**Hand-over after the visit to the machinery pool**

The customer supplies field machines to rice cooperatives, hires them out by the season and repairs them in its own workshops. Drivers are getting scarce. It wants a driverless six-row rice transplanter that one person can still ride and drive by hand on the road, on ramps, or when satellite corrections fail. It expects to take 100 a year. This is a middle-priced machine: cost matters, but a breakdown in planting week costs the customer more.

**Planting**
- Rows 300 mm apart, hills 210 mm apart.
- Standard seedling mats, 580 x 280 x 25 mm.
- Planting depth adjustable from 20 to 35 mm, and the length taken from the mat from 9 to 16 mm.
- Planting at 1.2 m/s.
- Twelve mats ready to plant (72 kg wet), lasting at least 400 m of travel at a 13 mm take. Six spare mats ride along, 7 kg each with their nursery boxes.
- Narrow last passes need fewer rows.

**Field and transport**
- Up to 300 mm of mud and water over a hard pan.
- The planting gear must lift at least 500 mm above hard ground to cross bunds.
- Shed and trailer allow 4.0 m length, 2.5 m width and 2.6 m height.
- Not over 800 kg without mats and rider. The rider weighs 75 kg.

**Driving itself**
- Hold the planned line within 50 mm, using corrections from the customer's base station.
- Turn at the headland unattended.
- A person at the wheel must be able to overpower the automatic steering.
- A stop button, a stop by radio, a controller fault or a lost supply must each cut the drive and brake the machine.
- 12 V electrics, to suit the pool's batteries.

Mechanics work at the field edge with hand tools. Fuses and fuel shut-off must be reachable without tools.

---

## What the paddy asks for

Six rows at 300 mm make a pass of 1,800 mm. At 1.2 m/s and 210 mm between hills, each row plants 5.7 hills a second, or 343 a minute.

Loaded, the machine weighs about 685 + 72 + 42 + 75 = 874 kg. I estimate the planter at 170 kg, so the lift carries 242 kg with mats. The main load cases are pull in mud, the planter hanging behind the rear axle, a claw on a stone, and a stop with no current.

## Choices that shape the machine

| Question | Taken | Alternative | Why it loses |
|---|---|---|---|
| Planting motion | Rotary case with two arms, 171 rpm | Crank with one arm | It must run at 343 rpm; for the same throw, inertia forces are four times as high |
| Arm attitude | Round gears, with a slot and crank for each arm | Eccentric gears | They need special gear cutting; round ones are hobbed |
| Automatic steering | Servo on the column, through a slipping clutch | Electric valve in the steering oil | A hand cannot beat oil pressure; the valve must be shut off first |
| Brake | Spring puts it on, actuator holds it off | Actuator puts it on | A lost supply leaves it off |

## Wheels between the rows

The front wheels run 540 mm and the rear wheels 600 mm from the centre line, between the rows at 450 and 750 mm. The outer floats follow the rear wheels and smooth their ruts. The gearbox's underside is 416 mm above the pan and the tie-rod ends are at 362 mm, above the 300 mm of mud. Of the vehicle itself, only the wheels and their hub cases wade.

An 8.3 kW petrol engine gives 22 N m at 3,600 rpm. Through 105:1 at 70% efficiency, that is 1,620 N m at the wheels, or 3.6 kN of pull on a 450 mm radius. This is 42% of the loaded weight, or 37% if front ballast adds the 115 kg that the weight limit leaves. Top speed is 34 rpm x 2.83 m = 1.6 m/s, or 1.45 m/s with 10% slip.

Two 40 x 60 x 4 rails carry the machine. With the planter's mass taken 0.9 m behind the rear axle, its moment is 2.1 kN m, or 93 MPa in each rail (modulus 11,500 mm³). Bumps may double that, against a yield of 355 MPa. Fatigue at the rails' welds is not covered by this, and must be worked out from measured bump loads.

## Steering that a hand can beat

The servo's clutch slips at 20 N m, which is 108 N on the wheel's 185 mm rim radius, and it opens without current. Through the 10.5:1 gear it passes 210 N m. I allow 400 N m for wheels standing in mud, so the gearbox's hydraulic booster must supply the rest.

The inner wheel turns 45 degrees. The turning centre is then 1,100 + 420 = 1,520 mm from the centre line. A half circle is 3,040 mm wide, so entering the next pass takes a loop or one reverse.

The two antennas stand 1,452 mm apart. A 10 mm error between them moves the claws, 2.6 m behind, by 18 mm.

## Lifting and following the mud

Parallel links keep the planter upright. The ram lies across their diagonal and needs W x length / 220: at full height, 2,374 N x 715 / 220 = 7.7 kN. A 40 mm cylinder at 100 bar gives 12.6 kN. The floats rise to 670 mm.

The middle float works a sensor, and the controller moves the lift to keep that float level. The planter also rolls 5 degrees each way. With the tray 140 mm to one side, the mats alone tip it with 72 x 9.81 x 0.14 = 99 N m, so two balance springs pull against the tray's travel.

## Taking and setting the seedlings

Each case has a fixed sun, two idlers and two planets, all of 24 teeth, so the planets keep their attitude. A crank of 14 mm radius stands 6 mm off the planet's centre and swings the arm by asin(6/14) = 25 degrees each way. The claw picks at a shallow angle and leaves the plant steep. A cam releases a sprung pusher at the bottom.

The tray moves 280 mm in 26 picks. One lever slides apron and tray along the slope and resets the feed stop, so the feed matches the take. Its 15 mm cranks swing 20 degrees each way: 13 ± 5.1 mm. The depth lever moves the floats by 274 mm x sin 2.5° = 12 mm each way, around 28 mm.

A stone trips a 35 N m limiter in its own two-row unit. That puts 1.8 kN in the planting chain and 0.9 kN on each 6004 bearing. The stone's push, about 160 N at 150 mm off the centre, adds 0.4 kN to the nearer one. Their static rating is 5 kN. The common drive chain sees more: the 70 N m slip clutch gives 3.6 kN on a 19.7 mm sprocket radius, against a breaking load of 8.9 kN.

## Pieces for a hundred machines a year

| Family | Material | Process | What it asks of the shape |
|---|---|---|---|
| Chassis, racks, planter frame | S355 tube and plate | Sawn, bent, laser cut, welded | Few sections, jig holes |
| Floor, deck, bonnet, cowl, lanes | ASA | Thermoformed, routed | Draft, wide radii |
| Floats, fuel tank | HDPE | Rotationally moulded | Even 4 mm walls |
| Chain cases | Aluminium A356 | Sand cast, machined | One pattern for both halves |
| Rotary cases, arms | Aluminium 6061-T6 | Milled | Bearing axes in one set-up |
| Rotor gears, cams | 16MnCr5 | Turned, hobbed or milled, case hardened | Ground seats |
| Claws | Stainless 420 | Laser cut, folded, hardened | Flat blank |
| Tray sliders, feed-shaft bushes | Acetal | Cut or turned | Play for wet running |
| Tyres | Natural rubber | Moulded round the welded wheel | Closed hoop |

Engine, transaxle, rear axle, ram, traverse screw, servo, actuators and guidance units are bought. At this volume none of them repays its own development.

## A stop that needs no current

Two relays in series feed the drives. The button, the radio and the key drop both; the controller's watchdog drops one, which is enough. The brake actuator's magnetic clutch then lets go, and a spring opens the main clutch and puts the brake on. The actuator pushes 700 N against about 450 N of spring.

Looms run under the floor, above the mud. At the lift, the leads ride on the lower links and pass each pivot in a loop. The ram's hose hangs in one plane, so it bends and does not twist.

## Building it and reaching it again

1. Weld and coat the frames.
2. Bolt in the transaxle, rear axle and engine; tension the belt with the engine's stay.
3. Fit steering rods, tank, battery and controller.
4. Fit the links, hang the finished planter, then clip the hose and leads.
5. Fit wheels, floor, steering column, deck, covers and racks.

The steering shaft is pressed into its bearing on the bench, so no press force reaches the gearbox. Four wing screws free the panel in front of the master switch, main fuses and fuel cock. Behind it, four smaller ones free the controller's lid, with 180 mm of room above; the branch fuses are on the board below, and cap screws there would ask for a key. The board must be lacquered, as wet hands will open the box; the parts list does not say so yet. Each chain case comes out without the other two once the depth shaft with its floats is off, the case's rear guard bolts are out and the coupling tubes are slid back; for the middle one, the drive chain's case is opened first.

## Check against the brief

| Target | Verdict |
|---|---|
| Rows 300 mm, hills 210 mm | Rows met; hills 2,827 / 12 x 0.9 = 212 mm if the wheels slip 10%, which is to be measured |
| Depth 20 to 35 mm | Met: 16 to 40 mm |
| Take 9 to 16 mm | Met: 8 to 18 mm |
| 1.2 m/s | Drive allows 1.45 m/s; planting quality to be tested |
| 400 m on twelve mats | Met: 2 x 580 / 13 x 26 x 0.21 = 487 m |
| Six spare mats, rider | Six shelves of 665 x 305 mm and a seat are there; the nursery boxes' outside size must be asked of the pool |
| Fewer rows | Met by hand only: six, four or two, set at a standstill; one shaft feeds all six lanes, so idle lanes must be emptied |
| 300 mm of mud | Clearance met; traction to be tested |
| Lift 500 mm | Met: 670 mm under the floats and 640 mm under the claws when level; about 560 mm at the lowest corner with the planter rolled 5 degrees |
| 4.0 x 2.5 x 2.6 m | Met: 3.62 x 2.26 x 2.36 m, markers stowed |
| 800 kg | 685 kg estimated, without the front ballast; to be weighed with it |
| Line within 50 mm | To be tested, once the base station's signal is known to suit the receiver |
| Unattended turn | Possible with a loop or a reverse; to be tested |
| Overpowering the steering | 108 N at the rim slips the clutch; turning the wheels adds up to 400 / 10.5 / 0.185 = 206 N if the booster gives nothing, so the whole effort must be measured in mud |
| Stops | Met in the circuit; stopping distance to be tested |
| 12 V | Met: one 12 V battery feeds all the electrics; whether the pool's batteries fit the 195 x 130 x 200 mm place is still to be asked |
| Fuses and fuel shut-off without tools | Met: the main fuses and fuel cock are behind the wing-screw panel, and so are the branch fuses, in the controller's box, whose lid has wing screws too |
| Hand tools at the field edge | Met for swapping a chain case, which is bolted and pinned; its pressed bearings need the workshop |
| Driving by hand on the road | Seat, wheel, pedal and speed lever are there; rear lamps and reflectors are not in the model yet, and the pool has to name the road rules |
| Cost | Not costed; to be worked out for 100 a year before release |

Weak spots I accept:
- The traverse has one rate.
- Spare mats must be loaded by a person.
- The clip screws in the tower beam have only 4 mm of thread.
- Changing a branch fuse opens the controller's box to the weather.

Weak spots I do not accept:
- Open: pull in deep mud has no proven reserve. It must be measured in 300 mm of mud, fully loaded; if the rear wheels spin, they need larger paddles, and if the drive stalls, it needs a lower gear.
- Missed: nothing on board senses people or obstacles, so the field must be kept clear. Sensors must watch all round the machine, as its front swings sideways in a turn, and drop both relays when someone comes near while it drives itself. Their kind and places have to be worked out, and their range from the measured stopping distance.
- Missed: balance with the planter raised on a ramp is not proven, and needs a test. Before it, front ballast and its mount must be sized from weighed axle loads for the steepest ramp, which the pool has to name, with a rider, a full tray and empty shelves; the weight limit leaves 800 - 685 = 115 kg for it.

The model that follows has neither the sensors nor the ballast; it needs both before release, and rear lamps and reflectors before it goes on the road.

design.py (build123d, millimetres) builds the pieces and their assembly, and ends with product, the parts list, where each made piece names the folder of its shop programs. Its other words: bodies: what moves as one, the first standing still; joins: how the copies of a body hold; joints: a tree, each at 0 in the pose drawn; stops: copies that meet at the end of a range; loops: pins that close a linkage; couples: gears, screws, belts and cables; followers: pushed along until they touch; rolls: how it runs on the floor; springs: their two ends; cables: drawn only; order: each copy with the way it comes from, and how far; show: about six seconds of the product at work; along: threaded on before the wire is fixed; carries: the load of its use; yearly: how many are made in a year; spec: the ratings, loads, sizes and flows of such a product; drives: what moves each axis; tools: tool points with their payload. Part 1 of 6:

FILE: design.py
"""Driverless six-row rice transplanter. x points to the rear from the front axle, y to the right, z up from the hardpan."""
import math
from collections import defaultdict
from contextlib import contextmanager

from build123d import *


SIDES = (-1, 1)
HAND = {-1: "left", 1: "right"}
UP, DOWN, BACK, AHEAD, RIGHT, LEFT = (Vector(v) for v in ((0, 0, 1), (0, 0, -1), (1, 0, 0), (-1, 0, 0), (0, 1, 0), (0, -1, 0)))
ON_BASE = (Align.CENTER, Align.CENTER, Align.MIN)
CLEAR = {3: 3.4, 4: 4.5, 5: 5.5, 6: 6.6, 8: 9, 10: 11, 12: 13.5}
PILOT, PANEL_HOLE = 3.8, 6  # for 4.8 tapping screws
SKIN, PANEL, DRAFT = 3, 4, 5  # walls of covers and of panels that are stood on
TRIM = 0.2  # play at trimmed edges
DOWEL_SEAT = {4: 3.98, 8: 7.97, 10: 9.97}  # reamed for a press fit
TUBE_BEND, CRUSH_TUBE = 60, (14, 2.5)

# Wheels
WHEELBASE, FRONT_Y, REAR_Y = 1100, 540, 600
FRONT_R, FRONT_WIDE, FRONT_RIM_R, FRONT_LUGS = 325, 78, 276, 18
REAR_R, REAR_WIDE, REAR_RIM_R, REAR_LUGS, PADDLES = 450, 50, 399, 24, 8
RIM_DEEP, TREAD, RIM_COVER = 30, 14, 4  # the rubber is vulcanised all round the hoop
FRONT_RIM, REAR_RIM = (RIM_DEEP, 60, 3), (RIM_DEEP, 40, 3)
SPOKES, SPOKE_D, SPOKE_ROOT, SPOKE_ANGLE = 4, 25, 30, 35
WEB, WEB_REACH, HUB_FLANGE = 5, 330, 12
WHEEL_BOLTS = {"Front": (10, 48), "Rear": (12, 80)}  # thread and radius; class 10.9, on bare faces
HUB_FACE = SPOKE_D / 2 + WEB

# Chassis
RAIL, RAIL_Y, RAIL_Z, RAIL_X = (40, 60, 4), 240, 726, (-1010, 1090)
RAIL_TOP, RAIL_FOOT, RAIL_INSIDE = RAIL_Z + RAIL[1] / 2, RAIL_Z - RAIL[1] / 2, RAIL_Y - RAIL[0] / 2
BEARER = (30, 30, 2)
BEARER_Z, FLOOR_BED = RAIL_TOP + 15, RAIL_TOP + 30
FLOOR_Z = FLOOR_BED + PANEL
FLOOR_BEARERS, OUTRIGGERS, NOSE_BEARER, CROSS_TUBE_X = (20, 245, 470), (-420, -600), -930, 920
FLOOR_PLAN = [(-1045, 290), (-800, 560), (-260, 668), (600, 668)]
FLOOR_END, FLOOR_LIP, FLOOR_SCREW_Y, NOSE_SCREW_Y, OUTRIGGER_SCREW_Y = 540, 45, 636, 340, 530
STEP_X, STEP_Y, STEP_SIZE, STEP_T, STEP_SCREWS = 280, 795, (610, 215), 15, (712, 880)
DECK_BED, DECK_POSTS, DECK_BEARERS, DECK_SCREWS = 1036, (560, 1075), (780, 1075), (420, 600)
FLOOR_STRINGERS, DECK_STRINGERS, SEAT_STRINGERS = (75, 355, 470, 590), (RAIL_Y, 355, 470, 585, 700, 815), (375, 500, 625)
FLOOR_RIBS, NOSE_RIB = (-305, -510, -705), -810
LOOM_HANGER = [(0, -148, 0), (0, -148, -27.5), (0, 128, -27.5), (0, 128, 0)]
DECK_PLAN = [(520, 670), (745, 950), (1160, 950)]
HUMP, SEAT_Y, SEAT_SCREWS = 70, 245, (630, 780)
SEAT_RAIL, RISER_SCREWS, RIVET_NUT = (30, HUMP, 2), (830, 970), 9
SIDE_PLATE_Y, HAND_RAIL = 905, (28, 2)
HAND_RAIL_Y = SIDE_PLATE_Y + PANEL + HAND_RAIL[0] / 2
SIDE_RAIL = [(-56, 680, BEARER_Z), *[(x, HAND_RAIL_Y, z) for x, z in ((-56, BEARER_Z), (620, BEARER_Z), (692, 890), (692, 1257), (785, 1485), (1135, 1485), (1135, 990))]]
REAR_RAIL_X, REAR_RAIL_BOLTS, RAIL_PLATE, RAIL_PLATE_X = 1172, (1005, 1045), (240, 90), 995
REAR_RAIL = [(0, -HAND_RAIL_Y, 985), (0, -HAND_RAIL_Y, 1650), (0, HAND_RAIL_Y, 1650), (0, HAND_RAIL_Y, 985)]
STIRRUP = [(FLOOR_BEARERS[1], 0, 0), (FLOOR_BEARERS[1], 0, -195), (FLOOR_BEARERS[2], 0, -195), (FLOOR_BEARERS[2], 0, 0)]
STIRRUP_TUBE, STIRRUP_Y = (20, 2, 40), 893
AXLE_SEAT_BOLTS = ((-38, 38), (38, 38), (-38, -38), (38, -38))

# Racks and antennas
RACK_Y, RACK_LEGS, RACK_TUBE, RACK_STEM, RACK_BAR = 690, (-600, -195), (30, 2), (30, 4), (35, 25, 2)
RACK_X, RACK_HALF, RACK_FOOT, RACK_TOP = sum(RACK_LEGS) / 2, 225, 985, 1850
SOCKET, SOCKET_Z, SOCKET_BOLTS = (35, 35, 2), (660, 840), (725, 815)
SHELVES, SHELF, SHELF_X, SHELF_Y, SHELF_SCREWS, ARM_D = (1012, 1270, 1528), (665, 305, 42), -392, 865, (-105, 105), 16
DEVICE_Z, LAMP_X = (1640, 1790), -560
HEAD_Z, CROSSBAR_Z, ANTENNA_OUT, CROSSBAR_COLLAR = (2110, 2295), 2272, 36, (35, 2, 0, 150)
CROSSBAR_HALF, COLLAR_BOLTS = RACK_Y - SOCKET[1] / 2, (60, 105)
BUMPER_Z, BUMPER_X, BUMPER_TUBE = 680, -1000, (32, 2, 70)
BUMPER_HALF = [(RACK_LEGS[1] - SOCKET[0] / 2, RACK_Y), (-330, RACK_Y), (-770, 525), (BUMPER_X, 295)]
BUMPER = [(x, -y, 0) for x, y in BUMPER_HALF] + [(x, y, 0) for x, y in BUMPER_HALF[::-1]]
BUMPER_STRUT, STRUT_ROD = [(0, 510, RAIL_TOP - 6), (0, 599, RAIL_TOP - 6), (0, 599, BUMPER_Z - 10)], (12, 0, 24)
SIGHT_X, SIGHT_TIP, TIP_BORE = -1080, [(16, 0, 110)], 7.9
SIGHT_ROD = [(SIGHT_X, 0, BUMPER_Z - 16), (SIGHT_X, 0, 800), (-1200, 0, 990), (-1200, 0, 1355)]

# Bonnet and cowl; their origin is the foot of the seam between them
SEAM_X, SEAM_LEAN, SEAM_KNEE, BONNET_Y, BONNET_HIGH, BONNET_LONG, CROWN_R = -335, 17, 322, 290, 392, 660, 1650
BONNET_SLOTS, BONNET_FOOT_Y, COVER_SCREW_Z, HEADLAMP_Z = ((-175, 232), (-190, 165)), 245, 32, 92
LAMP_LEAD_Y, SPINE = 28, 20
COWL_BACK, COWL_DRAFT, COWL_CORNER, KNEE_RECESS, COWL_FOOT_Y, LOUVRES = 455, 3, 76, 45, 180, 6
POD_X, POD_SCREWS, LEVER_AT, STOP_AT = 185, ((200, -90), (200, 90), (290, 0)), (315, -160), (395, -165)
SPEED_LEVER = [Vector(0, 0, 0), Vector(0, 0, 35), Vector(0, -68, 230)]

# Drive train
SHAFT_Z, PTO_Z, KINGPIN_Y, REAR_SHAFT_X = 546, 620, 420, 1028
CRANK, HST_INPUT, COUNTER = (-620, 710), (-250, 616), (-148, 561)
ENGINE_BED, ENGINE_BOLTS, BELT_Y, PULLEY_R = 594, ((-135, -110), (-135, 110), (135, -110), (135, 110)), -192, 55
MOUNT = (40, 30)  # on four of these the engine bounces at 18 Hz, well under its speed
BELT_SECTION, BELT_TAKE_UP = [(PULLEY_R, 3), (PULLEY_R + 10, 6.35)], 10  # XPA; the engine slides so far each way
STAY_SET, STAY_EYE = 92, (32, 24)  # the engine's stay lies in the belt's plane, on the line of centres; its eyes stand so far from the pulleys' axes
STAY_LONG, STAY_TAB = math.dist(CRANK, HST_INPUT) - 2 * STAY_SET, RAIL_INSIDE + BELT_Y - STAY_EYE[1] / 2
HST_RATIO, AXLE_RATIO, HUB_RATIO, DROP_RATIO = 6, 2.7, 4.7, 3.8
HILLS = 12  # to a turn of the rear wheels: 210 apart with 10% slip
PROP_X, PTO_X, PTO_HANGER_X = (308, 910), (325, 1075), 888
PROP_SPLINE, PITMAN_SPLINE, SPLINE_PLAY, STUB, PROP_PIN = (23, 28, 6), (26, 32, 6), 0.04, 42, 33  # ISO 14, six splines
PEDAL_AT, PEDAL_Y, PEDAL_T, PEDAL_ARM, PEDAL_PAD, PEDAL_SWING = (175, 640), 300, 10, 270, 35, 20
RING_SCREWS, RING_SCREW_Z = (BACK, RIGHT), 29
CONTROLS = {"HST": (-260, 1), "brake": (200, -1)}
CONTROL_Y, CONTROL_ARM, CONTROL_Z, PUSH_ROD = 80, 90, 697, 350
BRAKE_ARM, BRAKE_EYES = 124, 337  # a spring puts the brake on; the brake rod holds it off only while its clutch has current

# Steering
COLUMN_FOOT, COLUMN_RAKE, WHEEL_S = (-95, 0, 700), 15, 792
BOOSTER_S, STEER_CASE_S, STEER_BASE, STEER_COVER, COLUMN_TOP = 150, 330, 12, 40, 690
COLUMN_TUBE, BUSH_SEAT, FLANGE_R, FLANGE_T, FLANGE_BOLT_R = (45, 3), (40, 27), 44, 6, 36
STEER_TEETH, SERVO_OFFSET, STEER_SCREWS = 45, 90, ((-45, 44), (-45, -44), (54, 0), (-144, 0))
SERVO_SCREWS = ((0, -38), (0, 38))
STEER_SHAFT, STEER_PINS, COLUMN_BEARING = (166, 740), (185, 364, 715), 31.98
BOOSTER_SOCKET, PIN_ACCESS = (165, 200), 12  # the shaft stays clear of the socket's floor, and is pinned through the column's wall
PITMAN_X, PITMAN_BALL, KNUCKLE_BALL, STEER_ARM_Z = -185, (160, 25), (130, -30), 388
BALL_Z = STEER_ARM_Z - 10.5
STEER_RATIO, PITMAN_LOCK = 10.5, 36
PITMAN_T, PITMAN_HALF, PINCH_X, PINCH_SLIT, CLUTCH_LONG = 20, 24, -26, 3, 62
CLUTCH_ARM, CLUTCH_LEVER_Z = 170, 470  # the rod from the pitman arm to the rear axle's side clutches
CLUTCH_ROD = (Vector(PITMAN_X, -CLUTCH_ARM, STEER_ARM_Z + PITMAN_T + 10.5), Vector(REAR_SHAFT_X, -CLUTCH_ARM, CLUTCH_LEVER_Z - 10.5))

# Under the deck
BAY_X, BAY_Y, BAY_T = (590, 1045), 500, 5
TANK_AT, TANK, FILLER_X, TANK_STRAP_X, TANK_OUTLET = (925, 0), (250, 350, 160), 985, 875, (68, 32)
BATTERY_AT, BATTERY, POLE, STRAP_WIDE = (720, 380), (195, 130, 200), (70, -35), 36
TERMINAL_HALF, TERMINAL_SCREW = 20, (-16, 12)
BOX_AT, BOX, BOARD, BOARD_HOLES = (690, -380), (200, 150, 60), (160, 110), ((-74, -49), (-74, 49), (74, -49), (74, 49))
VALVE_AT, IMU_AT = (950, 380), (650, 0)
BAY_FEET = {"tank": ((TANK_STRAP_X, 0), 0, TANK[1] / 2 + 22), "battery": (BATTERY_AT, 0, BATTERY[1] / 2 + 22), "box": (BOX_AT, 0, BOX[1] / 2 + 12),
            "valve": (VALVE_AT, 0, 48), "imu": (IMU_AT, 0, 42)}

# Lift linkage
LINK_FRONT, LINK_REAR, LINK_RISE, PIN_D = (1120, 700), (1680, 640), 220, 20
LIFT = (-31, 42)  # from the floats on the ground to 670 above it
LINK = math.dist(LINK_FRONT, LINK_REAR)
CHEEK_Y, CHEEK_T, LOWER_LINK_Y, LOWER_LINK_T = 36, 6, 42.3, 12
RAM = math.dist(LINK_FRONT, (LINK_REAR[0], LINK_REAR[1] + LINK_RISE))
RAM_PORT, RAM_ELBOW = 210, -65  # clear of the tower through the whole lift; the hose's steel elbow points down and back
P_CLIPS = {"Hose clip": (13, 14, 6.2, 290), "Lead clip": (4, 11, 3.2, 268)}  # bore, reach to the screw, and the rubber's straight and arc
CLIP_BAND, CLIP_LINER, CLIP_WIDE, CLIP_BEND, CLIP_LEGS, CLIP_HOLE = (12, 0.8), 1.5, 14.4, 1.5, 1.8, 5.3
BEAM_CLIPS = (("Hose clip", 104, 14), ("Hose clip", 104, -14), ("Lead clip", -104, -14))  # their screws, on the back of the tower beam
LINK_CLIPS, CLIP_SPACER, SENSOR_CLIP = {-1: 100, 1: LINK - 100}, 10, 60  # along the left and the right lower link, and behind the float sensor
ROLL_Z, HITCH_BACK, HEAD_X, ROLL_STOP, STOP_D, ROLL_RANGE = 540, 1722, 1782, 82, 25, 5
ROLL_COLLAR, JOURNAL_D = (70, 10), 44.94  # the collar's diameter, and how far it stands out of the head plate
CARDAN = ((1110, PTO_Z), (1640, ROLL_Z))
SPRING_TOP, SPRING_FOOT, SPRING_HOOK = (62, 340), (135, 105), 22
BALANCE_TOP, BALANCE_EYE, BALANCE_TAB = (22, 395), (545, 570), 8  # as the tray moves out, these springs pull back what its weight tips
BALANCE_COIL, BALANCE_WIRE, BALANCE_HOOK = 50, 4.5, 36

# Planter frame
BEAM, BEAM_AT, BEAM_HALF, GUSSET_Y = (50, 50, 4), (1815, 445), 880, 54
SCREW_X, PICKS, SCREW_END_Y, STROKE, DRIVE_CHAIN_Y = 1840, 26, 540, 280, -107
OUTPUT_SOCKET, OUTPUT_PIN = (20, 58), 49  # in each end of the gearbox's hub, which passes between the middle case's brackets
SCREW_END_BOLTS = ((22, -87), (52, -87))
POST_Y, POST_LEAN, POST_LONG, POST_BOLTS = 505, 8, 360, (295, 335)
GUARD_TUBE = (22, 3, 45)
SIDE_GUARD = [(1851, 760, 0), (1851, 1120, 0), (2185, 1120, 0), (2185, 950, 0)]
REAR_GUARD_AT, REAR_GUARD = (2400, 520), [(-95, -650, 0), (0, -650, 0), (0, 650, 0), (-95, 650, 0)]
MARKER, MARKER_D, MARKER_Y, MARKER_SLOPE, MARKER_STOWED = [(50, 0, 0), (855, 0, 0), (880, 45, 0)], 12, 953, 131, -12
MARKER_SWING, MARKER_PLAY, LUG_T, BEAM_CAP = 115, 0.5, 8, 5  # swung out, the tine scribes the middle of the next pass, 1800 aside
MARKER_STOP, MARKER_LATCH, MARKER_PEG = (23, -120), (38, -60), 10  # radius and angle on the lug
FLOAT_Z, FLOAT_HIGH, FLOAT_WALL, FLOAT_SCREWS = 280, 36, 4, ((-22, -30), (-22, 30), (22, -30), (22, 30))
FLOAT_PLATE, FLOAT_BED, FLOAT_CHEEK, WELL_HOLE = 3, FLOAT_Z + FLOAT_HIGH + 1, 46, 9.5
FLOAT_PINS, FLOAT_PIN_Z, FLOAT_PITCH, FLOAT_ARM_Y = (1768, 2150), 378, 3, 42.5
DEPTH_SHAFT, DEPTH_TUBE, DEPTH_RANGE = (1876, 392), (30, 4), 2.5  # the lever sets the claws from 16 to 40 deep
DEPTH_LEVER_Y, DEPTH_CLAMP, LEVER_T, QUADRANT_T, DEPTH_PIN_OUT = 300, (1690, 640), 10, 8, 20
DEPTH_HOLES = {k * DEPTH_RANGE / 2: (-168 - 4.5 * k, 176 + 18 * k) for k in range(-2, 3)}  # in the lever, by the angle at which each takes the pin
MAST_AT, MAST_T, MAST_SCREWS = (1738, -FLOAT_CHEEK - FLOAT_PLATE, 326), 4, (10, 34)  # on the middle float's front bracket
SENSING_OUT, SENSING_EYES = 46, (415, 565)  # the spring that presses that float through the water on to the mud
SENSOR_AT, SENSOR_Y, SENSOR_LINK_T = (1708, 450), 62, 2.5

# Planting units
ROW, CASES = 300, (-600, 0, 600)
ROWS = [y + s * ROW / 2 for y in CASES for s in SIDES]
ROTOR, CASE_SLOPE, CASE_LONG, CASE_BOSS, ROTOR_BOSS, CASE_WALL_Z = (2239, 470), 12.7, 281, 58, 50, 24
BRACKET_Y, BRACKET_T = 60, 6  # shims, 1 to 3 thick as the welded frame needs, fill the gaps to a case's bosses
SHIM, BRACKET_FACE = BRACKET_Y - CASE_BOSS, BRACKET_Y + BRACKET_T
CROSS_SHAFT = (ROTOR[0] - CASE_LONG * math.cos(math.radians(CASE_SLOPE)), ROTOR[1] - CASE_LONG * math.sin(math.radians(CASE_SLOPE)))
BOSS_BOLT, CASE_EARS, EAR_Y, TAIL_BOLTS = 35, (65, 216), 41, (CASE_LONG + 58, CASE_LONG + 80)
CASE_BOSSES = ((0, CASE_BOSS, 20, 8), (CASE_LONG, ROTOR_BOSS, 17, 6))  # place, height, depth of the 6004 bearing's seat, thread
BOSS_PADS, BOSS_THREAD, LIMITER_ROOM = ((28, 5), (35, 2)), 22, (58, 30)  # pads: radius and blend
CHAIN_ROOM, CASE_WIDE, CASE_DOWELS = 60, 72, (-39, sum(TAIL_BOLTS) / 2)
CHAIN_PITCH, SPROCKET, BIG_SPROCKET, SPROCKET_PIN, TOOTH_TIP = 9.525, 13, 26, 12, 1.6  # ISO 606 06B
LEAF_BED, LEAF_T, LEAF_WIDE, LEAF_BOW = (160, 65), 0.8, 10, 100
LEAF, LEAF_EAR = [(-76, -32.1), (0, -24), (76, -32.1)], (-73.8, 31.9)  # under the slack strand; its ears sit in a hole in each half
DRIVE_SPAN, DRIVE_CASE_Y, DRIVE_CASE_WIDE, DRIVE_CASE_END = math.dist((SCREW_X, ROLL_Z), CROSS_SHAFT), DRIVE_CHAIN_Y - 6, 42, 38
DRIVE_POCKETS, DRIVE_CASE_DEEP = ((-30, 232, 34), (62, 232, 43), (135, 232, 48)), 53  # from, to, depth
DRIVE_CASE_SCREWS, DRIVE_CASE_WALL, SHOE_X = (-38, 240), 7, 98
HOUSING_SEAT, ECCENTRIC = 34, 1.5  # the drive case rides on both shafts; its seal housings, turned in their seats, take up the error in the shafts' distance
COUPLING_PIN, COUPLING_SEAT, DRIVE_TUBE = 160, (20.3, 65), (30, 5)
COUPLING_HALF, COUPLING_LAP, DOG = ROW / 2, 30, (6.5, 16)  # lap: over each shaft; dog: the slot's width and depth
MODULE, TEETH, BACKLASH = 2, 24, 0.04  # of each gear
MESH = MODULE * TEETH
# Each planet keeps its attitude, and a slot in it guides a crank on the arm's shaft, which stands off the planet's centre. So the arm swings 25 degrees
# each way: it picks at 21, and stands the plant up at 70. Slotted round gears in place of eccentric ones
OFF_CENTRE, CRANK_R, CRANK_PIN, ARM_SLOPE, RELEASE = 6, 14, 8, 45, 262  # RELEASE: the rotor's angle when the pusher flies out
ARM_REACH, SLOT_LEAN = 2 * MESH - OFF_CENTRE, CASE_SLOPE - 360 / TEETH  # the planets stand one tooth back from the sun
TAKE_SLOT = 3  # each sun is turned in its slots at the works, until the six rows bite alike
ROTOR_SPLIT, ROTOR_POCKET, CRANK_POCKET, ROTOR_HIGH, ROTOR_LID, ROTOR_PIN_Z = 76, 28, 39.5, 50, 10, 39
LID_SCREWS = [(x * 1.5 * MESH, y * 24) for x in SIDES for y in SIDES]
ARM_Z, ARM_HIGH, ARM_NOSE, ARM_TAIL, ARM_R, ARM_PIN_Z, CHAMBER = 51, 39, 74, -35, 33, 34, (53, 15.7)
ARM_SEAL, CAM_COLLAR = (48, 58, 6), 9.5  # the arm's lip seal runs on the hardened collar of the cam
CAM_BASE, CAM_TOP, CAM_RISE, CAM_HIGH, CAM_SPIGOT, CAM_BORE, WIPER_SEAT = 10.8, 22, -136, 16.5, 20, 14, (14, 4)
PUSHER_Y, PUSHER_Z, FOLLOWER_X, FOLLOWER_D = -13, ROW / 2 - ROTOR_SPLIT - ARM_Z, -2, 4  # in the arm, with the pusher out
PUSHER_STROKE = FOLLOWER_X + math.sqrt((CAM_TOP + FOLLOWER_D / 2) ** 2 - PUSHER_Y ** 2)
SPRING_SEAT, COLLAR, BUFFER, FORK_X, PUSH_FORK_T = 14, (54, 57), 3, 131, 3
CLAW_BED, CLAW_T, CLAW_WIDE, CLAW_SCREWS, MOUTH = 8, 3, 18, (45, 63), 23
CLAW = [(38, CLAW_BED + CLAW_T / 2), (76, CLAW_BED + CLAW_T / 2), (135, -4.5)]

# Tray: u runs up the slope from the notches, n out of the tray's face
NOTCH, TRAY_SLOPE, STRAIGHT, CURVE_R, CURVE = (2075, 480), 60, 560, 1100, 27
LANE_START, LANE_END, DIVIDER, RIBS, LANE_SCREW_Y, TOP_ANGLE = 26, 1058, 36, (-90, -45, 0, 45, 90), 118, 25.3
TRAY_HALF, CHANNEL, TRAY_RAIL, LOWER_RAIL_U, UPPER_RAIL_U = 3 * ROW, (30, 25, 3), (25, 25, 2), 63, 512
ROLLERS, ROLLER_N, ROLLER_HALF, FEED_BELT_Y, FEED_BELT = (130, 410), -25.8, 105, 67, 70
ROLLER_D, ROLLER_TEETH, ROLLER_GAP = 49.1, 16, (6.6, 4.2, 2.6)  # DIN 7721 T10; two half rollers and twice their distance make the belt's 72 teeth
ROLLER_CELLS = (9, 14.8, 6)  # diameter, radius and number of the holes that lighten it
CLUTCH_SEAT, TRIP_PHASE, TRIP_WIDE, FORK_T = 46.96, 25, 12, 12  # seat of a CSK20 clutch
TRIP_Y = STROKE / 2 + 3  # one turn after the stroke's end, the cam passes the lever 3 clear
FEED_SHAFT, FEED_BUSH, FEED_STAYS, STAY_T, SHAFT_PIN = 15, 20, (-600, 0, 600), 6, TRAY_HALF + PANEL + 4.2
FEED_BORE = FEED_SHAFT + 0.5  # room for the scatter and bow of the extruded rollers, and for the welded tray
LEVER_EYE, RAIL_EYE = (20, -80), (LOWER_RAIL_U + 13.5, ROW + 25, -19)
FEED_SPRING = (RAIL_EYE, (ROLLERS[0] + LEVER_EYE[0], ROW, ROLLER_N + LEVER_EYE[1]))
APRON, APRON_T, APRON_HALF = [(-1.5, 20), (-1.5, -1.8), (43.5, -1.8), (43.5, -63)], 3, 1060
SLIDER_T, SLIDER_BOLTS, APRON_SCREWS, KNEE_DEEP = 20, ((74, -35), (74, -51)), (-36, -54), 12
KEEPER_PLAY, KEEPER_SCREWS = 1.5, ((68, -39), (68, -59))
# One lever sets the take. Its cranks slide apron and tray along the slope, for a bite of 8 to 18, and move the feed lever's stop, for the same feed. It stands at 13
TAKE_AT, TAKE_SHAFT, TAKE_CRANK, TAKE_SWING, TAKE_STEP, TAKE_PIN_LEAN = (70, -80), 16, 15, 20, 4, 60
TAKE_BORE, TAKE_TRAVEL = TAKE_SHAFT + 0.1, 2 * TAKE_CRANK * math.sin(math.radians(TAKE_SWING))
TAKE_LEVER, TAKE_LEVER_Y, TAKE_LATCH = (280, 125), 705, 170  # reach, and lean from n toward u
FEED_STOP, FEED_STOP_Y, FEED_STOP_D, FEED_LEVER_LEAN, TRIP_REACH = (30, 15), (-490, -140), 8, 10, 62
GUIDED, GUIDE_SCREWS, CARRIER_T, CARRIER_PLAY = (BRACKET_FACE, CASES[2] + BRACKET_FACE), (28, 108), 15, 0.5
CARRIER_Y = [y + CARRIER_PLAY + CARRIER_T / 2 for y in GUIDED]
CRANK_Y = [y + 2 * CARRIER_PLAY + CARRIER_T + LEVER_T / 2 for y in GUIDED]
NUT, NUT_Y, NUT_PIN, NUT_PLAY = (48, 40, 42), ROW + 4, 20, 2  # the traverse nut's pin drives the tray by a slot that runs up the slope
RETAINER_BARS, RETAINER_Y = ((60, 128), (581, 200)), 60
RETAINER = [(581, 0, 195), (581, 0, 175), (700, 0, 50), (60, 0, 50), (60, 0, 123)]
GUARD_HIGH, GUARD_FLANGE, GUARD_SCREWS = 26, 20, ((130, -76), (570, -61), (960, -124))


def place(at, z=UP, x=None):
    return Location(Plane(Vector(at), x_dir=x, z_dir=z))


def toward(angle):
    """A direction in the side view."""
    return Vector(math.cos(math.radians(angle)), 0, math.sin(math.radians(angle)))


def across(at, y, side=-1, angle=0):
    """On an axis across the machine, z toward that side. With side -1, a sketch's x and y are those of the side view."""
    return place((at[0], y, at[1]), RIGHT * side, toward(angle))


def slope(a, b):
    return math.degrees(math.atan2(b[1] - a[1], b[0] - a[0]))


def on_curve(angle):
    return Pos(STRAIGHT, 0, -CURVE_R) * Rot(0, angle, 0) * Pos(0, 0, CURVE_R)


def point(where, x=0, y=0, z=0):
    return (where * Pos(x, y, z)).position


def side_view(where, x=0, z=0):
    return point(where, x, 0, z).X, point(where, x, 0, z).Z


TRAY = place((NOTCH[0], 0, NOTCH[1]), toward(90 - TRAY_SLOPE), toward(180 - TRAY_SLOPE))
COLUMN = Pos(COLUMN_FOOT) * Rot(0, COLUMN_RAKE, 0)
SERVO_SEAT = Pos(0, 0, -CLUTCH_LONG) * Rot(0, 0, 90)  # on the clutch, turned so that a key reaches all four screws
SEAM = Pos(SEAM_X, 0, FLOOR_Z)
SEAM_TOP = SEAM_KNEE * math.tan(math.radians(SEAM_LEAN))
DASH = Pos(0, 0, BONNET_HIGH + 6) * Rot(0, COWL_DRAFT, 0)
NOSE = Pos(-BONNET_LONG, 0, 0) * Rot(0, DRAFT, 0) * place((0, 0, HEADLAMP_Z), AHEAD, RIGHT)
POST = Pos(BEAM_AT[0], 0, BEAM_AT[1] + BEAM[1] / 2) * Rot(0, -POST_LEAN, 0)
BELT_LINE = Pos(CRANK[0], BELT_Y, CRANK[1]) * Rot(0, -slope(CRANK, HST_INPUT), 0)
STAY_ENDS = [side_view(BELT_LINE, STAY_SET + x) for x in (0, STAY_LONG)]
STAY_BOSS = (STAY_ENDS[0][0] - CRANK[0], BELT_Y + STAY_EYE[1] / 2, STAY_ENDS[0][1] - CRANK[1])  # on the engine
SCREW_IN_TRAY = side_view(TRAY.inverse(), SCREW_X, ROLL_Z)
SHOE_N = SCREW_IN_TRAY[1] + NUT[1] / 2 + NUT_PLAY
TIE_ROD = math.dist((PITMAN_X + PITMAN_BALL[0], PITMAN_BALL[1]), (KNUCKLE_BALL[0], KINGPIN_Y + KNUCKLE_BALL[1]))
ROLL_SPRING = math.dist((HITCH_BACK, *SPRING_TOP), (HEAD_X, *SPRING_FOOT)) - 2 * SPRING_HOOK

# Middle lines of folded sheet
CRADLE = [(2 - RAIL_INSIDE, 180), (2 - RAIL_INSIDE, -2), (RAIL_INSIDE - 2, -2), (RAIL_INSIDE - 2, 180)]
FLOAT_BRACKET = [(s * (FLOAT_CHEEK + FLOAT_PLATE / 2), z) for s, z in ((-1, 74), (-1, FLOAT_PLATE / 2), (1, FLOAT_PLATE / 2), (1, 74))]
MAST = [(MAST_T / 2, 0), (MAST_T / 2, 60), (26, 110), (26, 274), (SENSING_OUT + 12, 274)]
UPPER_LINK = [(-33, -22), (-33, 30), (33, 30), (33, -22)]
COWL_FOOT = [(-112, 1), (-1, 1), (-1, 48)]
BONNET_FOOT = [(-60, 1), (-1.1, 1), (-1.1 - 47 * math.tan(math.radians(DRAFT)), 48)]


def hat(wide, high, t, foot):
    half = wide / 2 + t / 2
    return [(-half - foot, t / 2), (-half, t / 2), (-half, high + t / 2), (half, high + t / 2), (half, t / 2), (half + foot, t / 2)]


TANK_STRAP, BATTERY_STRAP = hat(TANK[1], TANK[2], 2, 34), hat(BATTERY[1], BATTERY[2], 2, 34)


# ---------------------------------------------------------------- Features and stock shapes

def drill(d, depth, points, way=UP):
    """Holes in the piece that is being built."""
    with Locations(*[place(p, way) for p in points]):
        Cylinder(d / 2, depth, align=ON_BASE, mode=Mode.SUBTRACT)


def blind(d, depth, points, way=UP):
    """Holes that end in the drill's point."""
    drill(d, depth, points, way)
    with Locations(*[place(Vector(p) + way * depth, way) for p in points]):
        Cone(d / 2, 0, 0.3 * d, align=ON_BASE, mode=Mode.SUBTRACT)


def boss(d, high, points=((0, 0, 0),), way=UP):
    with Locations(*[place(p, way) for p in points]):
        Cylinder(d / 2, high, align=ON_BASE)


def block(xs, ys, zs, r=0, mode=Mode.ADD):
    with BuildPart(mode=Mode.PRIVATE) as lump:
        with Locations(tuple(sum(span) / 2 for span in (xs, ys, zs))):
            Box(*(abs(b - a) for a, b in (xs, ys, zs)))
        if r:
            fillet(lump.edges(), r)
    add(lump.part, mode=mode)


def outline(points, r=0, inset=0):
    """A polygon with rounded corners."""
    clockwise = sum(a[0] * b[1] - a[1] * b[0] for a, b in zip(points, [*points[1:], points[0]])) < 0
    with BuildSketch() as sketch:
        Polygon(*(points[::-1] if clockwise else points), align=None)
        if r:
            fillet(sketch.vertices(), r)
        if inset:
            offset(amount=-inset)
    return sketch.sketch


def both_sides(half):
    return [*half, *[(x, -y) for x, y in half[::-1]]]


def pads(w, h, r, points=((0, 0),), angle=0):
    with BuildSketch() as sketch:
        with Locations(*points):
            RectangleRounded(w, h, r, rotation=angle)
    return sketch.sketch


def discs(d, points=((0, 0),)):
    with BuildSketch() as sketch:
        with Locations(*points):
            Circle(d / 2)
    return sketch.sketch


def oval(x0, x1, wide):
    with BuildSketch() as sketch:
        with Locations(((x0 + x1) / 2, 0)):
            SlotCenterToCenter(abs(x1 - x0), wide)
    return sketch.sketch


def around(shape, count, start=0):
    with BuildSketch() as sketch:
        with PolarLocations(0, count, start):
            add(shape)
    return sketch.sketch


def circle_of(r, count, start=0):
    return [(r * math.cos(math.radians(start + k * 360 / count)), r * math.sin(math.radians(start + k * 360 / count))) for k in range(count)]


def turned_by(angle, spot):
    return tuple(point(Rot(0, 0, angle), *spot))[:2]


def arc_slot(r, start, sweep_, wide):
    with BuildSketch() as slot:
        with BuildLine() as arc:
            CenterArc((0, 0), r, start, sweep_)
        SlotArc(arc.wire(), wide)
    return slot.sketch


def plate(shape, t, holes=None, windows=None):
    """Flat stock; holes: their places by diameter."""
    with BuildPart() as part:
        extrude(shape, t)
        for d, points in (holes or {}).items():
            drill(d, t, points)
        if windows:
            extrude(windows, t, mode=Mode.SUBTRACT)
    return part.part


def box_tube(section, z0, z1, pilots=(), bolts=(), pilot=PILOT, bolt=CLEAR[8]):
    """Along z; pilot holes in the +y wall, bolt holes through both y walls."""
    w, h, wall = section
    with BuildPart() as part:
        with BuildSketch(Plane.XY.offset(z0)):
            RectangleRounded(w, h, 1.5 * wall)
            RectangleRounded(w - 2 * wall, h - 2 * wall, wall / 2, mode=Mode.SUBTRACT)
        extrude(amount=z1 - z0)
        if pilots:
            drill(pilot, wall, [(0, h / 2, z) for z in pilots], LEFT)
        if bolts:
            drill(bolt, h, [(0, h / 2, z) for z in bolts], LEFT)
    return part.part


def mirrored(*places):
    return [s * p for p in places for s in SIDES]


def round_bar(d, wall, z0, z1, holes=None, edge=0):
    """Tube or rod along z; holes: the heights of cross holes along y, by diameter."""
    with BuildPart() as part:
        boss(d, z1 - z0, [(0, 0, z0)])
        if edge:
            chamfer(part.edges().filter_by(GeomType.CIRCLE), edge)
        if wall:
            drill(d - 2 * wall, z1 - z0, [(0, 0, z0)])
        for size, heights in (holes or {}).items():
            drill(size, d, [(0, d / 2, z) for z in heights], LEFT)
    return part.part


def bent(points, d, wall, radius):
    """Tube or rod through its corner points."""
    points = [Vector(p) for p in points]
    with BuildPart() as part:
        with BuildLine() as path:
            last = points[0]
            for a, b, c in zip(points, points[1:], points[2:]):
                come, go = (b - a).normalized(), (c - b).normalized()
                back = radius * math.tan(math.radians(come.get_angle(go)) / 2)
                Line(last, b - come * back)
                last = b + go * back
                TangentArc(b - come * back, last, tangent=come)
            Line(last, points[-1])
        with BuildSketch(Plane(points[0], z_dir=points[1] - points[0])):
            Circle(d / 2)
            if wall:
                Circle(d / 2 - wall, mode=Mode.SUBTRACT)
        sweep(path=path.wire())
    return part.part


def folded(line, t, y0, y1, inside=1.5):
    """Sheet folded about y along its middle line (x, z); inside: the radius, in thicknesses."""
    with BuildPart() as part:
        with BuildLine(Plane.XZ) as path:
            FilletPolyline(*line, radius=(inside + 0.5) * t)
        (xa, za), (xb, zb) = line[:2]
        with BuildSketch(Plane((xa, (y0 + y1) / 2, za), x_dir=RIGHT, z_dir=(xb - xa, 0, zb - za))):
            Rectangle(y1 - y0, t)
        sweep(path=path.wire())
    return part.part


def turned(steps, bore=0, edge=0.5):
    """Diameters (d, from, to) in a row along z, with chamfered ends; a gap between two is a cone."""
    points = [(d / 2, z) for d, *span in steps for z in sorted(set(span))]
    (r0, z0), (r1, z1), r = points[0], points[-1], bore / 2
    if edge:
        points = [(r0 - edge, z0), (r0, z0 + edge), *points[1:-1], (r1, z1 - edge), (r1 - edge, z1)]
    inside = [(r + edge, z1), (r, z1 - edge), (r, z0 + edge), (r + edge, z0)] if bore and edge else [(r, z1), (r, z0)]
    with BuildPart() as part:
        revolve(Plane.XZ * outline(points + inside), Axis.Z)
    return part.part


def tooth_gaps(teeth):
    """What the hob takes from a spur gear of 20 degrees; a tooth lies on +x."""
    pitch = MODULE * teeth / 2
    base, root, tip = pitch * math.cos(math.radians(20)), pitch - 1.25 * MODULE, pitch + 1.1 * MODULE

    def flank(r, side):
        roll = math.acos(min(1, base / r))
        half = (math.pi * MODULE / 2 + BACKLASH) / (2 * pitch) + math.tan(roll) - roll - math.tan(math.radians(20)) + math.radians(20)
        return r * math.cos(half), side * r * math.sin(half)

    with BuildSketch() as gap:
        with BuildLine():
            for side in SIDES:
                ThreePointArc(flank(max(base, root + 0.3), side), flank(pitch + 0.2 * MODULE, side), flank(tip, side))
            Polyline(flank(max(base, root + 0.3), -1), flank(root, -1), flank(root, 1), flank(max(base, root + 0.3), 1))
            Line(flank(tip, -1), flank(tip, 1))
        make_face()
    return around(gap.sketch, teeth, 180 / teeth)


def spline(size, play=0):
    minor, major, wide = (v - play for v in size)
    with BuildSketch() as sketch:
        with PolarLocations(0, 3, 30):
            Rectangle(2 * major, wide)
        Circle(major / 2, mode=Mode.INTERSECT)
        Circle(minor / 2)
    return sketch.sketch


def handed(piece):
    with BuildPart() as part:
        add(piece)
        mirror(about=Plane.XZ, mode=Mode.REPLACE)
    return part.part


# ---------------------------------------------------------------- Chassis, MIG welded in a jig

def make_chassis_rail():
    return box_tube(RAIL, *RAIL_X)


def make_cross_tube():
    return box_tube(RAIL, -RAIL_INSIDE, RAIL_INSIDE)


def make_tower_beam():
    with BuildPart() as part:
        add(box_tube(RAIL, *mirrored(RAIL_Y + RAIL[0] / 2)))
        drill(5, RAIL[2], [(RAIL[0] / 2, z, -y) for _, y, z in BEAM_CLIPS], AHEAD)
    return part.part


def stringer(front, rear):
    return box_tube(BEARER, BEARER[0] / 2, rear - front - BEARER[0] / 2)


def make_front_stringer():
    return stringer(RACK_LEGS[1], FLOOR_BEARERS[0])


def make_floor_stringer():
    return stringer(*FLOOR_BEARERS[:2])


def make_deck_stringer():
    return stringer(*DECK_BEARERS)


def make_loom_hanger():
    return bent(LOOM_HANGER, 6, 0, 12)


def make_rear_post():
    return box_tube(BEARER, RAIL[1], DECK_BED - BEARER[1] - RAIL_TOP)


def make_floor_bearer():
    with BuildPart() as part:
        add(box_tube(BEARER, *mirrored(HAND_RAIL_Y - 8), mirrored(COWL_FOOT_Y, FLOOR_SCREW_Y, *STEP_SCREWS)))
        drill(HAND_RAIL[0], 40, [(-20, 0, z) for z in mirrored(HAND_RAIL_Y)], BACK)  # coped to the side rails
    return part.part


def make_rack_bearer():
    return box_tube(BEARER, *mirrored(RACK_Y - SOCKET[1] / 2), mirrored(FLOOR_SCREW_Y))


def make_nose_bearer():
    return box_tube(BEARER, *mirrored(NOSE_SCREW_Y + 20), mirrored(NOSE_SCREW_Y))

def make_outrigger():
    return box_tube(BEARER, RAIL_INSIDE, OUTRIGGER_SCREW_Y + 25, (BONNET_FOOT_Y, OUTRIGGER_SCREW_Y))


def make_floor_rib():
    return box_tube(BEARER, RAIL_INSIDE, OUTRIGGER_SCREW_Y + 25)


def make_nose_rib():
    return box_tube(BEARER, RAIL_INSIDE, OUTRIGGER_SCREW_Y - 30)


def make_deck_post():
    return box_tube(BEARER, 0, DECK_BED - BEARER[1] - RAIL_TOP, [z - RAIL_TOP for z in RISER_SCREWS], pilot=RIVET_NUT)


def make_deck_bearer():
    return box_tube(BEARER, *mirrored(SIDE_PLATE_Y), mirrored(*DECK_SCREWS))


def make_riser_bearer():
    return box_tube(BEARER, *mirrored(DECK_SCREWS[1] + 40), mirrored(*DECK_SCREWS))


def make_seat_rail():
    return box_tube(SEAT_RAIL, SEAT_SCREWS[0] - 20, SEAT_SCREWS[1] + 20, SEAT_SCREWS, pilot=5)


def make_seat_stringer():
    return box_tube(BEARER, DECK_POSTS[0] + BEARER[0] / 2, DECK_BEARERS[0] - BEARER[0] / 2)


def make_rack_socket():
    return box_tube(SOCKET, 0, SOCKET_Z[1] - SOCKET_Z[0], bolts=[z - SOCKET_Z[0] for z in SOCKET_BOLTS])


def make_side_plate():
    shape = outline([(575, 757), (635, 757), (715, 880), (760, 985), (1195, 985), (1195, 1065), (715, 1065), (660, 900)], 12)
    return plate(shape, PANEL, {CLEAR[8]: [(REAR_RAIL_X, z) for z in REAR_RAIL_BOLTS]})


def make_right_side_rail():
    return bent(SIDE_RAIL, *HAND_RAIL, TUBE_BEND)


def make_left_side_rail():
    return handed(make_right_side_rail())


def make_rear_rail():
    with BuildPart() as part:
        add(bent(REAR_RAIL, *HAND_RAIL, TUBE_BEND))
        drill(CLEAR[8], 40, [(0, y - 20, z) for y in mirrored(HAND_RAIL_Y) for z in REAR_RAIL_BOLTS], RIGHT)
    return part.part


def make_rail_plate():
    return plate(pads(*RAIL_PLATE, 8, [(0, RAIL_PLATE[1] / 2)]), PANEL)


def make_stirrup():
    return bent(STIRRUP, *STIRRUP_TUBE)


def make_bumper():
    return bent(BUMPER, *BUMPER_TUBE)


def make_bumper_strut():
    return bent(BUMPER_STRUT, *STRUT_ROD)


def make_sight_tab():
    return plate(outline(both_sides([(-16, 14), (BUMPER_X - BUMPER_TUBE[0] / 2 - SIGHT_X, 30)]), 3), 6, {CLEAR[8]: [(0, 0)]})


def make_sight_rod():
    return bent(SIGHT_ROD, 8, 0, 20)


def make_sight_tip():
    with BuildPart() as part:
        add(turned(SIGHT_TIP, edge=3))
        blind(TIP_BORE, 41, [(0, 0)])
    return part.part


def make_engine_cradle():
    with BuildPart() as part:
        add(folded(CRADLE, 4, -160, 160))
        extrude(pads(CLEAR[10], CLEAR[10] + 2 * BELT_TAKE_UP, 5, [(y, x) for x, y in ENGINE_BOLTS]), -4, mode=Mode.SUBTRACT)
    return part.part


def make_stay_tab():
    top = RAIL_Z - STAY_ENDS[1][1]
    return plate(outline([(-15, -16), (15, -16), (36, top), (-36, top)], 8), STAY_TAB, {10: [(0, 0)]})


def make_axle_seat():
    return plate(pads(110, 110, 12), 6, {CLEAR[10]: AXLE_SEAT_BOLTS})


def make_tower_plate():
    front, top = CROSS_TUBE_X + RAIL[0] / 2 - LINK_FRONT[0], DECK_BED - BEARER[1] - LINK_FRONT[1]
    back, over = DECK_BEARERS[1] + RAIL[0] / 2 - LINK_FRONT[0], RAIL_TOP + RAIL[1] + 0.2 - LINK_FRONT[1]  # round the tower beam
    shape = outline([(front, -4), (front + 40, -60), (20, -60), (45, -20), (45, 150), (30, LINK_RISE + 25), (back, top), (back - RAIL[0], top),
                     (back - RAIL[0], over), (back, over), (back, 54), (front, 54)], 5)
    return plate(shape, CHEEK_T, {PIN_D + 0.3: [(0, 0), (0, LINK_RISE)]})


def make_pto_hanger():
    return plate(outline([(-62, -28), (62, -28), (62, 125), (-62, 125)], 10), 12, {26: [(0, 0)], 10: [(-45, 0), (45, 0)]})


def make_push_rod_tab():
    return plate(outline([(-16, -16), (16, -16), (24, 50), (-24, 50)], 3), 6, {6: [(0, 0)], 7: [(PUSH_ROD - BRAKE_EYES, BRAKE_ARM - CONTROL_ARM)]})


def bay_screws(unit):
    (x, y), dx, dy = BAY_FEET[unit]
    return [(x + s * dx, y + s * dy) for s in SIDES]


def make_bay_plate():
    shape = outline(both_sides([(BAY_X[0], BAY_Y), (BAY_X[1], BAY_Y)]), 25)
    windows = pads(140, 220, 30, [TANK_AT]) + pads(32, 32, 3, [(DECK_BEARERS[0], y) for y in mirrored(RAIL_Y)])
    return plate(shape, BAY_T, {5: [p for unit in BAY_FEET for p in bay_screws(unit)]}, windows)


# ---------------------------------------------------------------- Wheels

def rim(radius, deep, wide, wall):
    with BuildPart() as part:
        with BuildSketch(Plane.XZ):
            with Locations((radius, 0)):
                RectangleRounded(deep, wide, 1.5 * wall)
                RectangleRounded(deep - 2 * wall, wide - 2 * wall, wall / 2, mode=Mode.SUBTRACT)
        revolve(axis=Axis.Z)
    return part.part


def make_front_rim():
    return rim(FRONT_RIM_R, *FRONT_RIM)


def make_rear_rim():
    return rim(REAR_RIM_R, *REAR_RIM)


def make_front_spoke():
    return round_bar(SPOKE_D, 2.5, SPOKE_ROOT, FRONT_RIM_R - RIM_DEEP / 2 - 0.3)


def make_rear_spoke():
    return round_bar(SPOKE_D, 2.5, SPOKE_ROOT, REAR_RIM_R - RIM_DEEP / 2 - 0.2)


def wheel_bolts(end):
    return circle_of(WHEEL_BOLTS[end][1], SPOKES, 45)


def make_front_web():
    return plate(discs(190), WEB, {40.3: [(0, 0)], CLEAR[10]: wheel_bolts("Front")})


def make_rear_web():
    with BuildSketch() as star:
        Circle(WEB_REACH)
        with PolarLocations(380, SPOKES, 45):
            Circle(255, mode=Mode.SUBTRACT)
    return plate(star.sketch, WEB, {40.3: [(0, 0)], CLEAR[12]: wheel_bolts("Rear")})


def wheel_core(radius, section):
    """The room that the hoop and the spokes take in the tyre's mould."""
    deep, wide, wall = section
    with BuildPart() as part:
        revolve(Plane.XZ * pads(deep, wide, 1.5 * wall, [(radius, 0)]), Axis.Z)
        for way in map(Vector, circle_of(1, SPOKES)):
            boss(SPOKE_D, radius - SPOKE_ROOT, [way * SPOKE_ROOT], way)
    return part.part


def tyre_section(radius, half, shoulder, crown):
    inside, tread = radius - RIM_DEEP / 2 - RIM_COVER, radius + RIM_DEEP / 2 + TREAD
    with BuildSketch() as sketch:
        add(outline(both_sides([(inside, half), (tread - shoulder, half), (tread, crown)])))
        fillet(sketch.vertices().group_by(Axis.X)[0], 9)
    return Plane.XZ * sketch.sketch


def make_front_tyre():
    seat, half = FRONT_RIM_R + RIM_DEEP / 2, FRONT_WIDE / 2
    with BuildPart() as part:
        revolve(tyre_section(FRONT_RIM_R, half - 4, 4, 22), Axis.Z)
        for s in SIDES:  # lugs, to the left and the right in turn
            extrude(around(outline(both_sides([(seat + 1, 12), (FRONT_R, 9)])), FRONT_LUGS, (1 + s) * 90 / FRONT_LUGS - SPOKE_ANGLE), s * half)
        add(wheel_core(FRONT_RIM_R, FRONT_RIM), mode=Mode.SUBTRACT)
    return part.part


def make_rear_tyre():
    seat, half = REAR_RIM_R + RIM_DEEP / 2, REAR_WIDE / 2
    with BuildPart() as part:
        revolve(tyre_section(REAR_RIM_R, half, 5, 14), Axis.Z)
        extrude(around(outline(both_sides([(seat + 4, 12), (REAR_R, 7)])), REAR_LUGS, -SPOKE_ANGLE), half - 3, both=True)
        extrude(around(outline(both_sides([(seat + 1, 10), (REAR_R - 4, 6)])), PADDLES, -SPOKE_ANGLE), 68, both=True)
        add(wheel_core(REAR_RIM_R, REAR_RIM), mode=Mode.SUBTRACT)
    return part.part


# ---------------------------------------------------------------- Floor, deck, bonnet and cowl, thermoformed

def floor_form(inset=0):
    with BuildPart() as form:
        extrude(Pos(0, 0, -FLOOR_LIP - 15) * outline(both_sides(FLOOR_PLAN), 50, inset), FLOOR_LIP + 15 - inset, taper=DRAFT)
        fillet(form.edges().group_by(Axis.Z)[-1], 17 - inset)
    return form.part


def floor_opening():
    return pads(850, 424, 70, [(-435, 0)])


def pedal_slot():
    return pads(116, 25, 7, [(PEDAL_AT[0] - 25, PEDAL_Y + PEDAL_T)])


def floor_notches():
    return pads(38, 60, 7, [(x, y) for x in (RACK_LEGS[1], *FLOOR_BEARERS) for y in mirrored(FLOOR_SCREW_Y + 40)])


def floor_screws():
    rows = {FLOOR_SCREW_Y: (RACK_LEGS[1], *FLOOR_BEARERS), COWL_FOOT_Y: FLOOR_BEARERS[1:], OUTRIGGER_SCREW_Y: OUTRIGGERS, NOSE_SCREW_Y: [NOSE_BEARER]}
    return [(x, s * y) for y, xs in rows.items() for x in xs for s in SIDES]


def foot_screws():
    return [(x, y) for x in OUTRIGGERS for y in mirrored(BONNET_FOOT_Y)] + [(FLOOR_BEARERS[0], y) for y in mirrored(COWL_FOOT_Y)]


def floor_shell():  # in two halves, to suit the router's table
    with BuildPart() as part:
        add(floor_form())
        add(floor_form(PANEL), mode=Mode.SUBTRACT)
        block((-1100, FLOOR_END), (0.5, 700), (-FLOOR_LIP, 1), mode=Mode.INTERSECT)
        extrude(floor_opening(), -PANEL, mode=Mode.SUBTRACT)
        extrude(floor_notches(), -FLOOR_LIP, mode=Mode.SUBTRACT)
        drill(PANEL_HOLE, PANEL, floor_screws() + foot_screws(), DOWN)
    return part.part


def make_right_floor():
    with BuildPart() as part:
        add(floor_shell())
        extrude(pedal_slot(), -PANEL, mode=Mode.SUBTRACT)
    return part.part


def make_left_floor():
    return handed(floor_shell())


def make_floor_mat():
    return plate(pads(720, 290, 25), 3, windows=pads(14, 100, 6, [(60 * k, y) for k in range(-5, 6) for y in mirrored(66)]))


def make_side_step():
    screws = [(x - STEP_X, y - STEP_Y) for x in FLOOR_BEARERS[::2] for y in STEP_SCREWS]
    return plate(pads(*STEP_SIZE, 15), STEP_T, {PANEL_HOLE: screws}, pads(14, 76, 6, [(64 * (k - 3.5), y) for k in range(8) for y in mirrored(47)]))


def deck_form(inset=0):
    with BuildPart() as form:
        extrude(Pos(0, 0, -45) * outline(both_sides(DECK_PLAN), 30, inset), 45 - inset, taper=DRAFT)
        fillet(form.edges().group_by(Axis.Z)[-1], 17 - inset)
        shrink = inset * math.tan(math.radians(32.5))
        extrude(Pos(0, 0, -inset) * pads(370 - 2 * shrink, 690 - 2 * shrink, 75 - shrink, [(735, 0)]), HUMP, taper=25)  # the seat's plinth
        fillet(form.edges().group_by(Axis.Z)[-1], 24 - inset)
        fillet(max(form.faces().filter_by(Plane.XY), key=lambda f: len(f.inner_wires())).inner_wires()[0].edges(), 8 + inset)
    return form.part


def deck_screws():
    return [(x, y) for x, at in zip((DECK_POSTS[0], *DECK_BEARERS), (1, 0, 1)) for y in mirrored(DECK_SCREWS[at])]


def filler_opening():
    return discs(60, [(FILLER_X, 0)])


def make_rear_deck():
    with BuildPart() as part:
        add(deck_form())
        add(deck_form(PANEL), mode=Mode.SUBTRACT)
        block((500, 1200), mirrored(SIDE_PLATE_Y - 4), (-30, HUMP + 1), mode=Mode.INTERSECT)
        extrude(filler_opening(), -PANEL, mode=Mode.SUBTRACT)
        drill(PANEL_HOLE, PANEL, deck_screws(), DOWN)
        drill(8, PANEL, [(x, y, HUMP) for x in SEAT_SCREWS for y in mirrored(SEAT_Y)], DOWN)
    return part.part


def make_riser():
    """The service panel: four wing screws free it, and behind it lie master switch, fuses and fuel cock."""
    shape = outline([(-640, 0), (640, 0), (640, 215), (-640, 215)], 8)
    slots = pads(16, 130, 7, [(y, 105) for y in mirrored(*range(330, 600, 50))])
    return plate(shape, PANEL, {CLEAR[6]: [(y, z - FLOOR_Z) for y in mirrored(RAIL_Y) for z in RISER_SCREWS]}, slots)


def bonnet_form(inset=0):
    with BuildPart() as form:
        with BuildSketch(Plane.XY.offset(-20)) as plan:
            add(outline(both_sides([(-BONNET_LONG, 200), (-360, BONNET_Y), (150, BONNET_Y)])))
            fillet(plan.vertices().group_by(Axis.X)[1], 450)
            fillet(plan.vertices().group_by(Axis.X)[0], 135)
            offset(amount=20 * math.tan(math.radians(DRAFT)) - inset, kind=Kind.INTERSECTION)
        extrude(amount=BONNET_HIGH + 40, taper=DRAFT)
        extrude(Plane.XZ * discs(2 * (CROWN_R - inset), [(150, BONNET_HIGH - CROWN_R)]), 400, both=True, mode=Mode.INTERSECT)  # the crown
        crown = form.faces().filter_by(GeomType.CYLINDER).sort_by(SortBy.AREA)[-1]
        fillet(crown.edges().sort_by(Axis.X)[:-1], 70 - inset)
    return form.part


def seam_line(side):
    """In the side view, the edge of the bonnet (1) or the cowl (-1); the seam is 2 wide."""
    return [(-SEAM_TOP / 20 - side, -SEAM_KNEE / 20), (SEAM_TOP - side, SEAM_KNEE), (SEAM_TOP - side, BONNET_HIGH + 10)]


def beyond_seam(side):
    return outline(seam_line(side) + [(x + side * 200, z) for x, z in seam_line(side)[::-1]])


def bonnet_slots():
    return pads(280, 24, 11, BONNET_SLOTS, 13)


def bonnet_wall(x, side):
    """On the outside of the bonnet, where a screw holds it to a foot."""
    return Pos(x - SEAM_X, side * BONNET_Y, 0) * Rot(side * DRAFT, 0, 0) * place((0, 0, COVER_SCREW_Z), RIGHT * side)


def make_right_bonnet():  # two halves glued to a spine, so that each lies firm on the router
    with BuildPart() as part:
        add(bonnet_form())
        add(bonnet_form(SKIN), mode=Mode.SUBTRACT)
        block((-BONNET_LONG - 1, SEAM_TOP), (TRIM / 2, BONNET_Y + 1), (TRIM, BONNET_HIGH), mode=Mode.INTERSECT)
        for cut in (beyond_seam(1), bonnet_slots()):
            extrude(Plane.XZ * cut, 400, both=True, mode=Mode.SUBTRACT)
        with Locations(*[bonnet_wall(x, 1) for x in OUTRIGGERS], NOSE * Pos(60, 0)):
            Cylinder(PANEL_HOLE / 2, 10, mode=Mode.SUBTRACT)
        with Locations(NOSE * Pos(LAMP_LEAD_Y, 0)):
            Cylinder(6, 10, mode=Mode.SUBTRACT)
    return part.part


def make_left_bonnet():
    return handed(make_right_bonnet())


def make_bonnet_spine():
    outer, inner = (Plane.XZ.to_local_coords(section(bonnet_form(inset), Plane.XZ)) for inset in (SKIN + 0.1, SKIN + 25))
    with BuildSketch() as sketch:
        add(outer)
        add(inner, mode=Mode.SUBTRACT)
        add(outline([(-BONNET_LONG, 20), (SEAM_TOP - 10, 20), (SEAM_TOP - 10, BONNET_HIGH), (-BONNET_LONG, BONNET_HIGH)]), mode=Mode.INTERSECT)
    return plate(sketch.sketch, SPINE)


def cowl_form(inset=0):
    top, lean = BONNET_HIGH + 6, math.tan(math.radians(DRAFT))
    section = [(s * (BONNET_Y + 3 - z * lean), z) for s, z in ((-1, -90), (1, -90), (1, top), (-1, top))]
    with BuildPart() as form:
        start = Plane.YZ.offset(-20) * outline(section, COWL_CORNER, inset - 20 * math.tan(math.radians(COWL_DRAFT)))
        extrude(start, COWL_BACK + 20 - inset, taper=COWL_DRAFT)
        fillet(form.edges().group_by(Axis.X)[-1], 30 - inset)
        grow = inset * math.tan(math.radians(35))
        for s in SIDES:  # room for the driver's shins
            bed = Pos(60, s * (BONNET_Y + 8), 0) * Rot(s * DRAFT, 0, -s * 11.5) * place((0, 0, 0), RIGHT * s, BACK) * Pos(300, -s * 10, -inset)
            with BuildPart(mode=Mode.PRIVATE) as scoop:
                extrude(pads(600 + 2 * grow, 480 + 2 * grow, 20), 120, taper=-20)
                fillet(scoop.edges().group_by(Axis.Z)[0], 6 + inset)
            add(bed * scoop.part, mode=Mode.SUBTRACT)
            fillet([e for e in form.edges(Select.NEW) if e.center().Z > -60], 8 - inset)
        recess = Plane.YZ.offset(COWL_BACK - inset) * pads(320 + 2 * grow, 290 + 2 * grow, 50 + grow, [(0, 170)])
        extrude(recess, KNEE_RECESS, dir=AHEAD, taper=20, mode=Mode.SUBTRACT)
        fillet(form.faces().filter_by(Plane.YZ).sort_by(Axis.X)[-1].inner_wires()[0].edges(), 10 - inset)
        fillet(form.faces().filter_by(Plane.YZ).sort_by(Axis.X)[-2].edges(), 6 + inset)
    return form.part


def louvres():
    return pads(120, 16, 7, [(y, 85 + 34 * k) for k in range(LOUVRES) for y in mirrored(68)])


def make_cowl():
    lever = [(LEVER_AT[0] + x, LEVER_AT[1]) for x in mirrored(30)]
    with BuildPart() as part:
        add(cowl_form())
        add(cowl_form(SKIN), mode=Mode.SUBTRACT)
        split(bisect_by=Plane.XY.offset(TRIM))
        extrude(Plane.XZ * beyond_seam(-1), 400, both=True, mode=Mode.SUBTRACT)
        extrude(Plane.YZ.offset(COWL_BACK) * louvres(), -KNEE_RECESS - 10, mode=Mode.SUBTRACT)
        with Locations(SEAM.inverse() * COLUMN * Pos(0, 0, 484)):
            Cylinder(25, 50, mode=Mode.SUBTRACT)
        for d, spots in ((PANEL_HOLE, [*POD_SCREWS, *lever]), (12, [LEVER_AT, (POD_X, 0)]), (22.5, [STOP_AT])):
            with Locations(*[DASH * Pos(p) for p in spots]):
                Cylinder(d / 2, 10, mode=Mode.SUBTRACT)
        drill(PANEL_HOLE, SKIN, [(COWL_BACK, y, COVER_SCREW_Z) for y in mirrored(COWL_FOOT_Y)], AHEAD)
    return part.part


def make_bonnet_foot():
    with BuildPart() as part:
        add(folded(BONNET_FOOT, 2, -15, 15))
        drill(PANEL_HOLE, 2, [(BONNET_FOOT_Y - BONNET_Y + SKIN, 0)])
        with Locations(Pos(SKIN, 0) * Rot(0, -DRAFT, 0) * place((0, 0, COVER_SCREW_Z), BACK)):
            Cylinder(PILOT / 2, 14, mode=Mode.SUBTRACT)
    return part.part
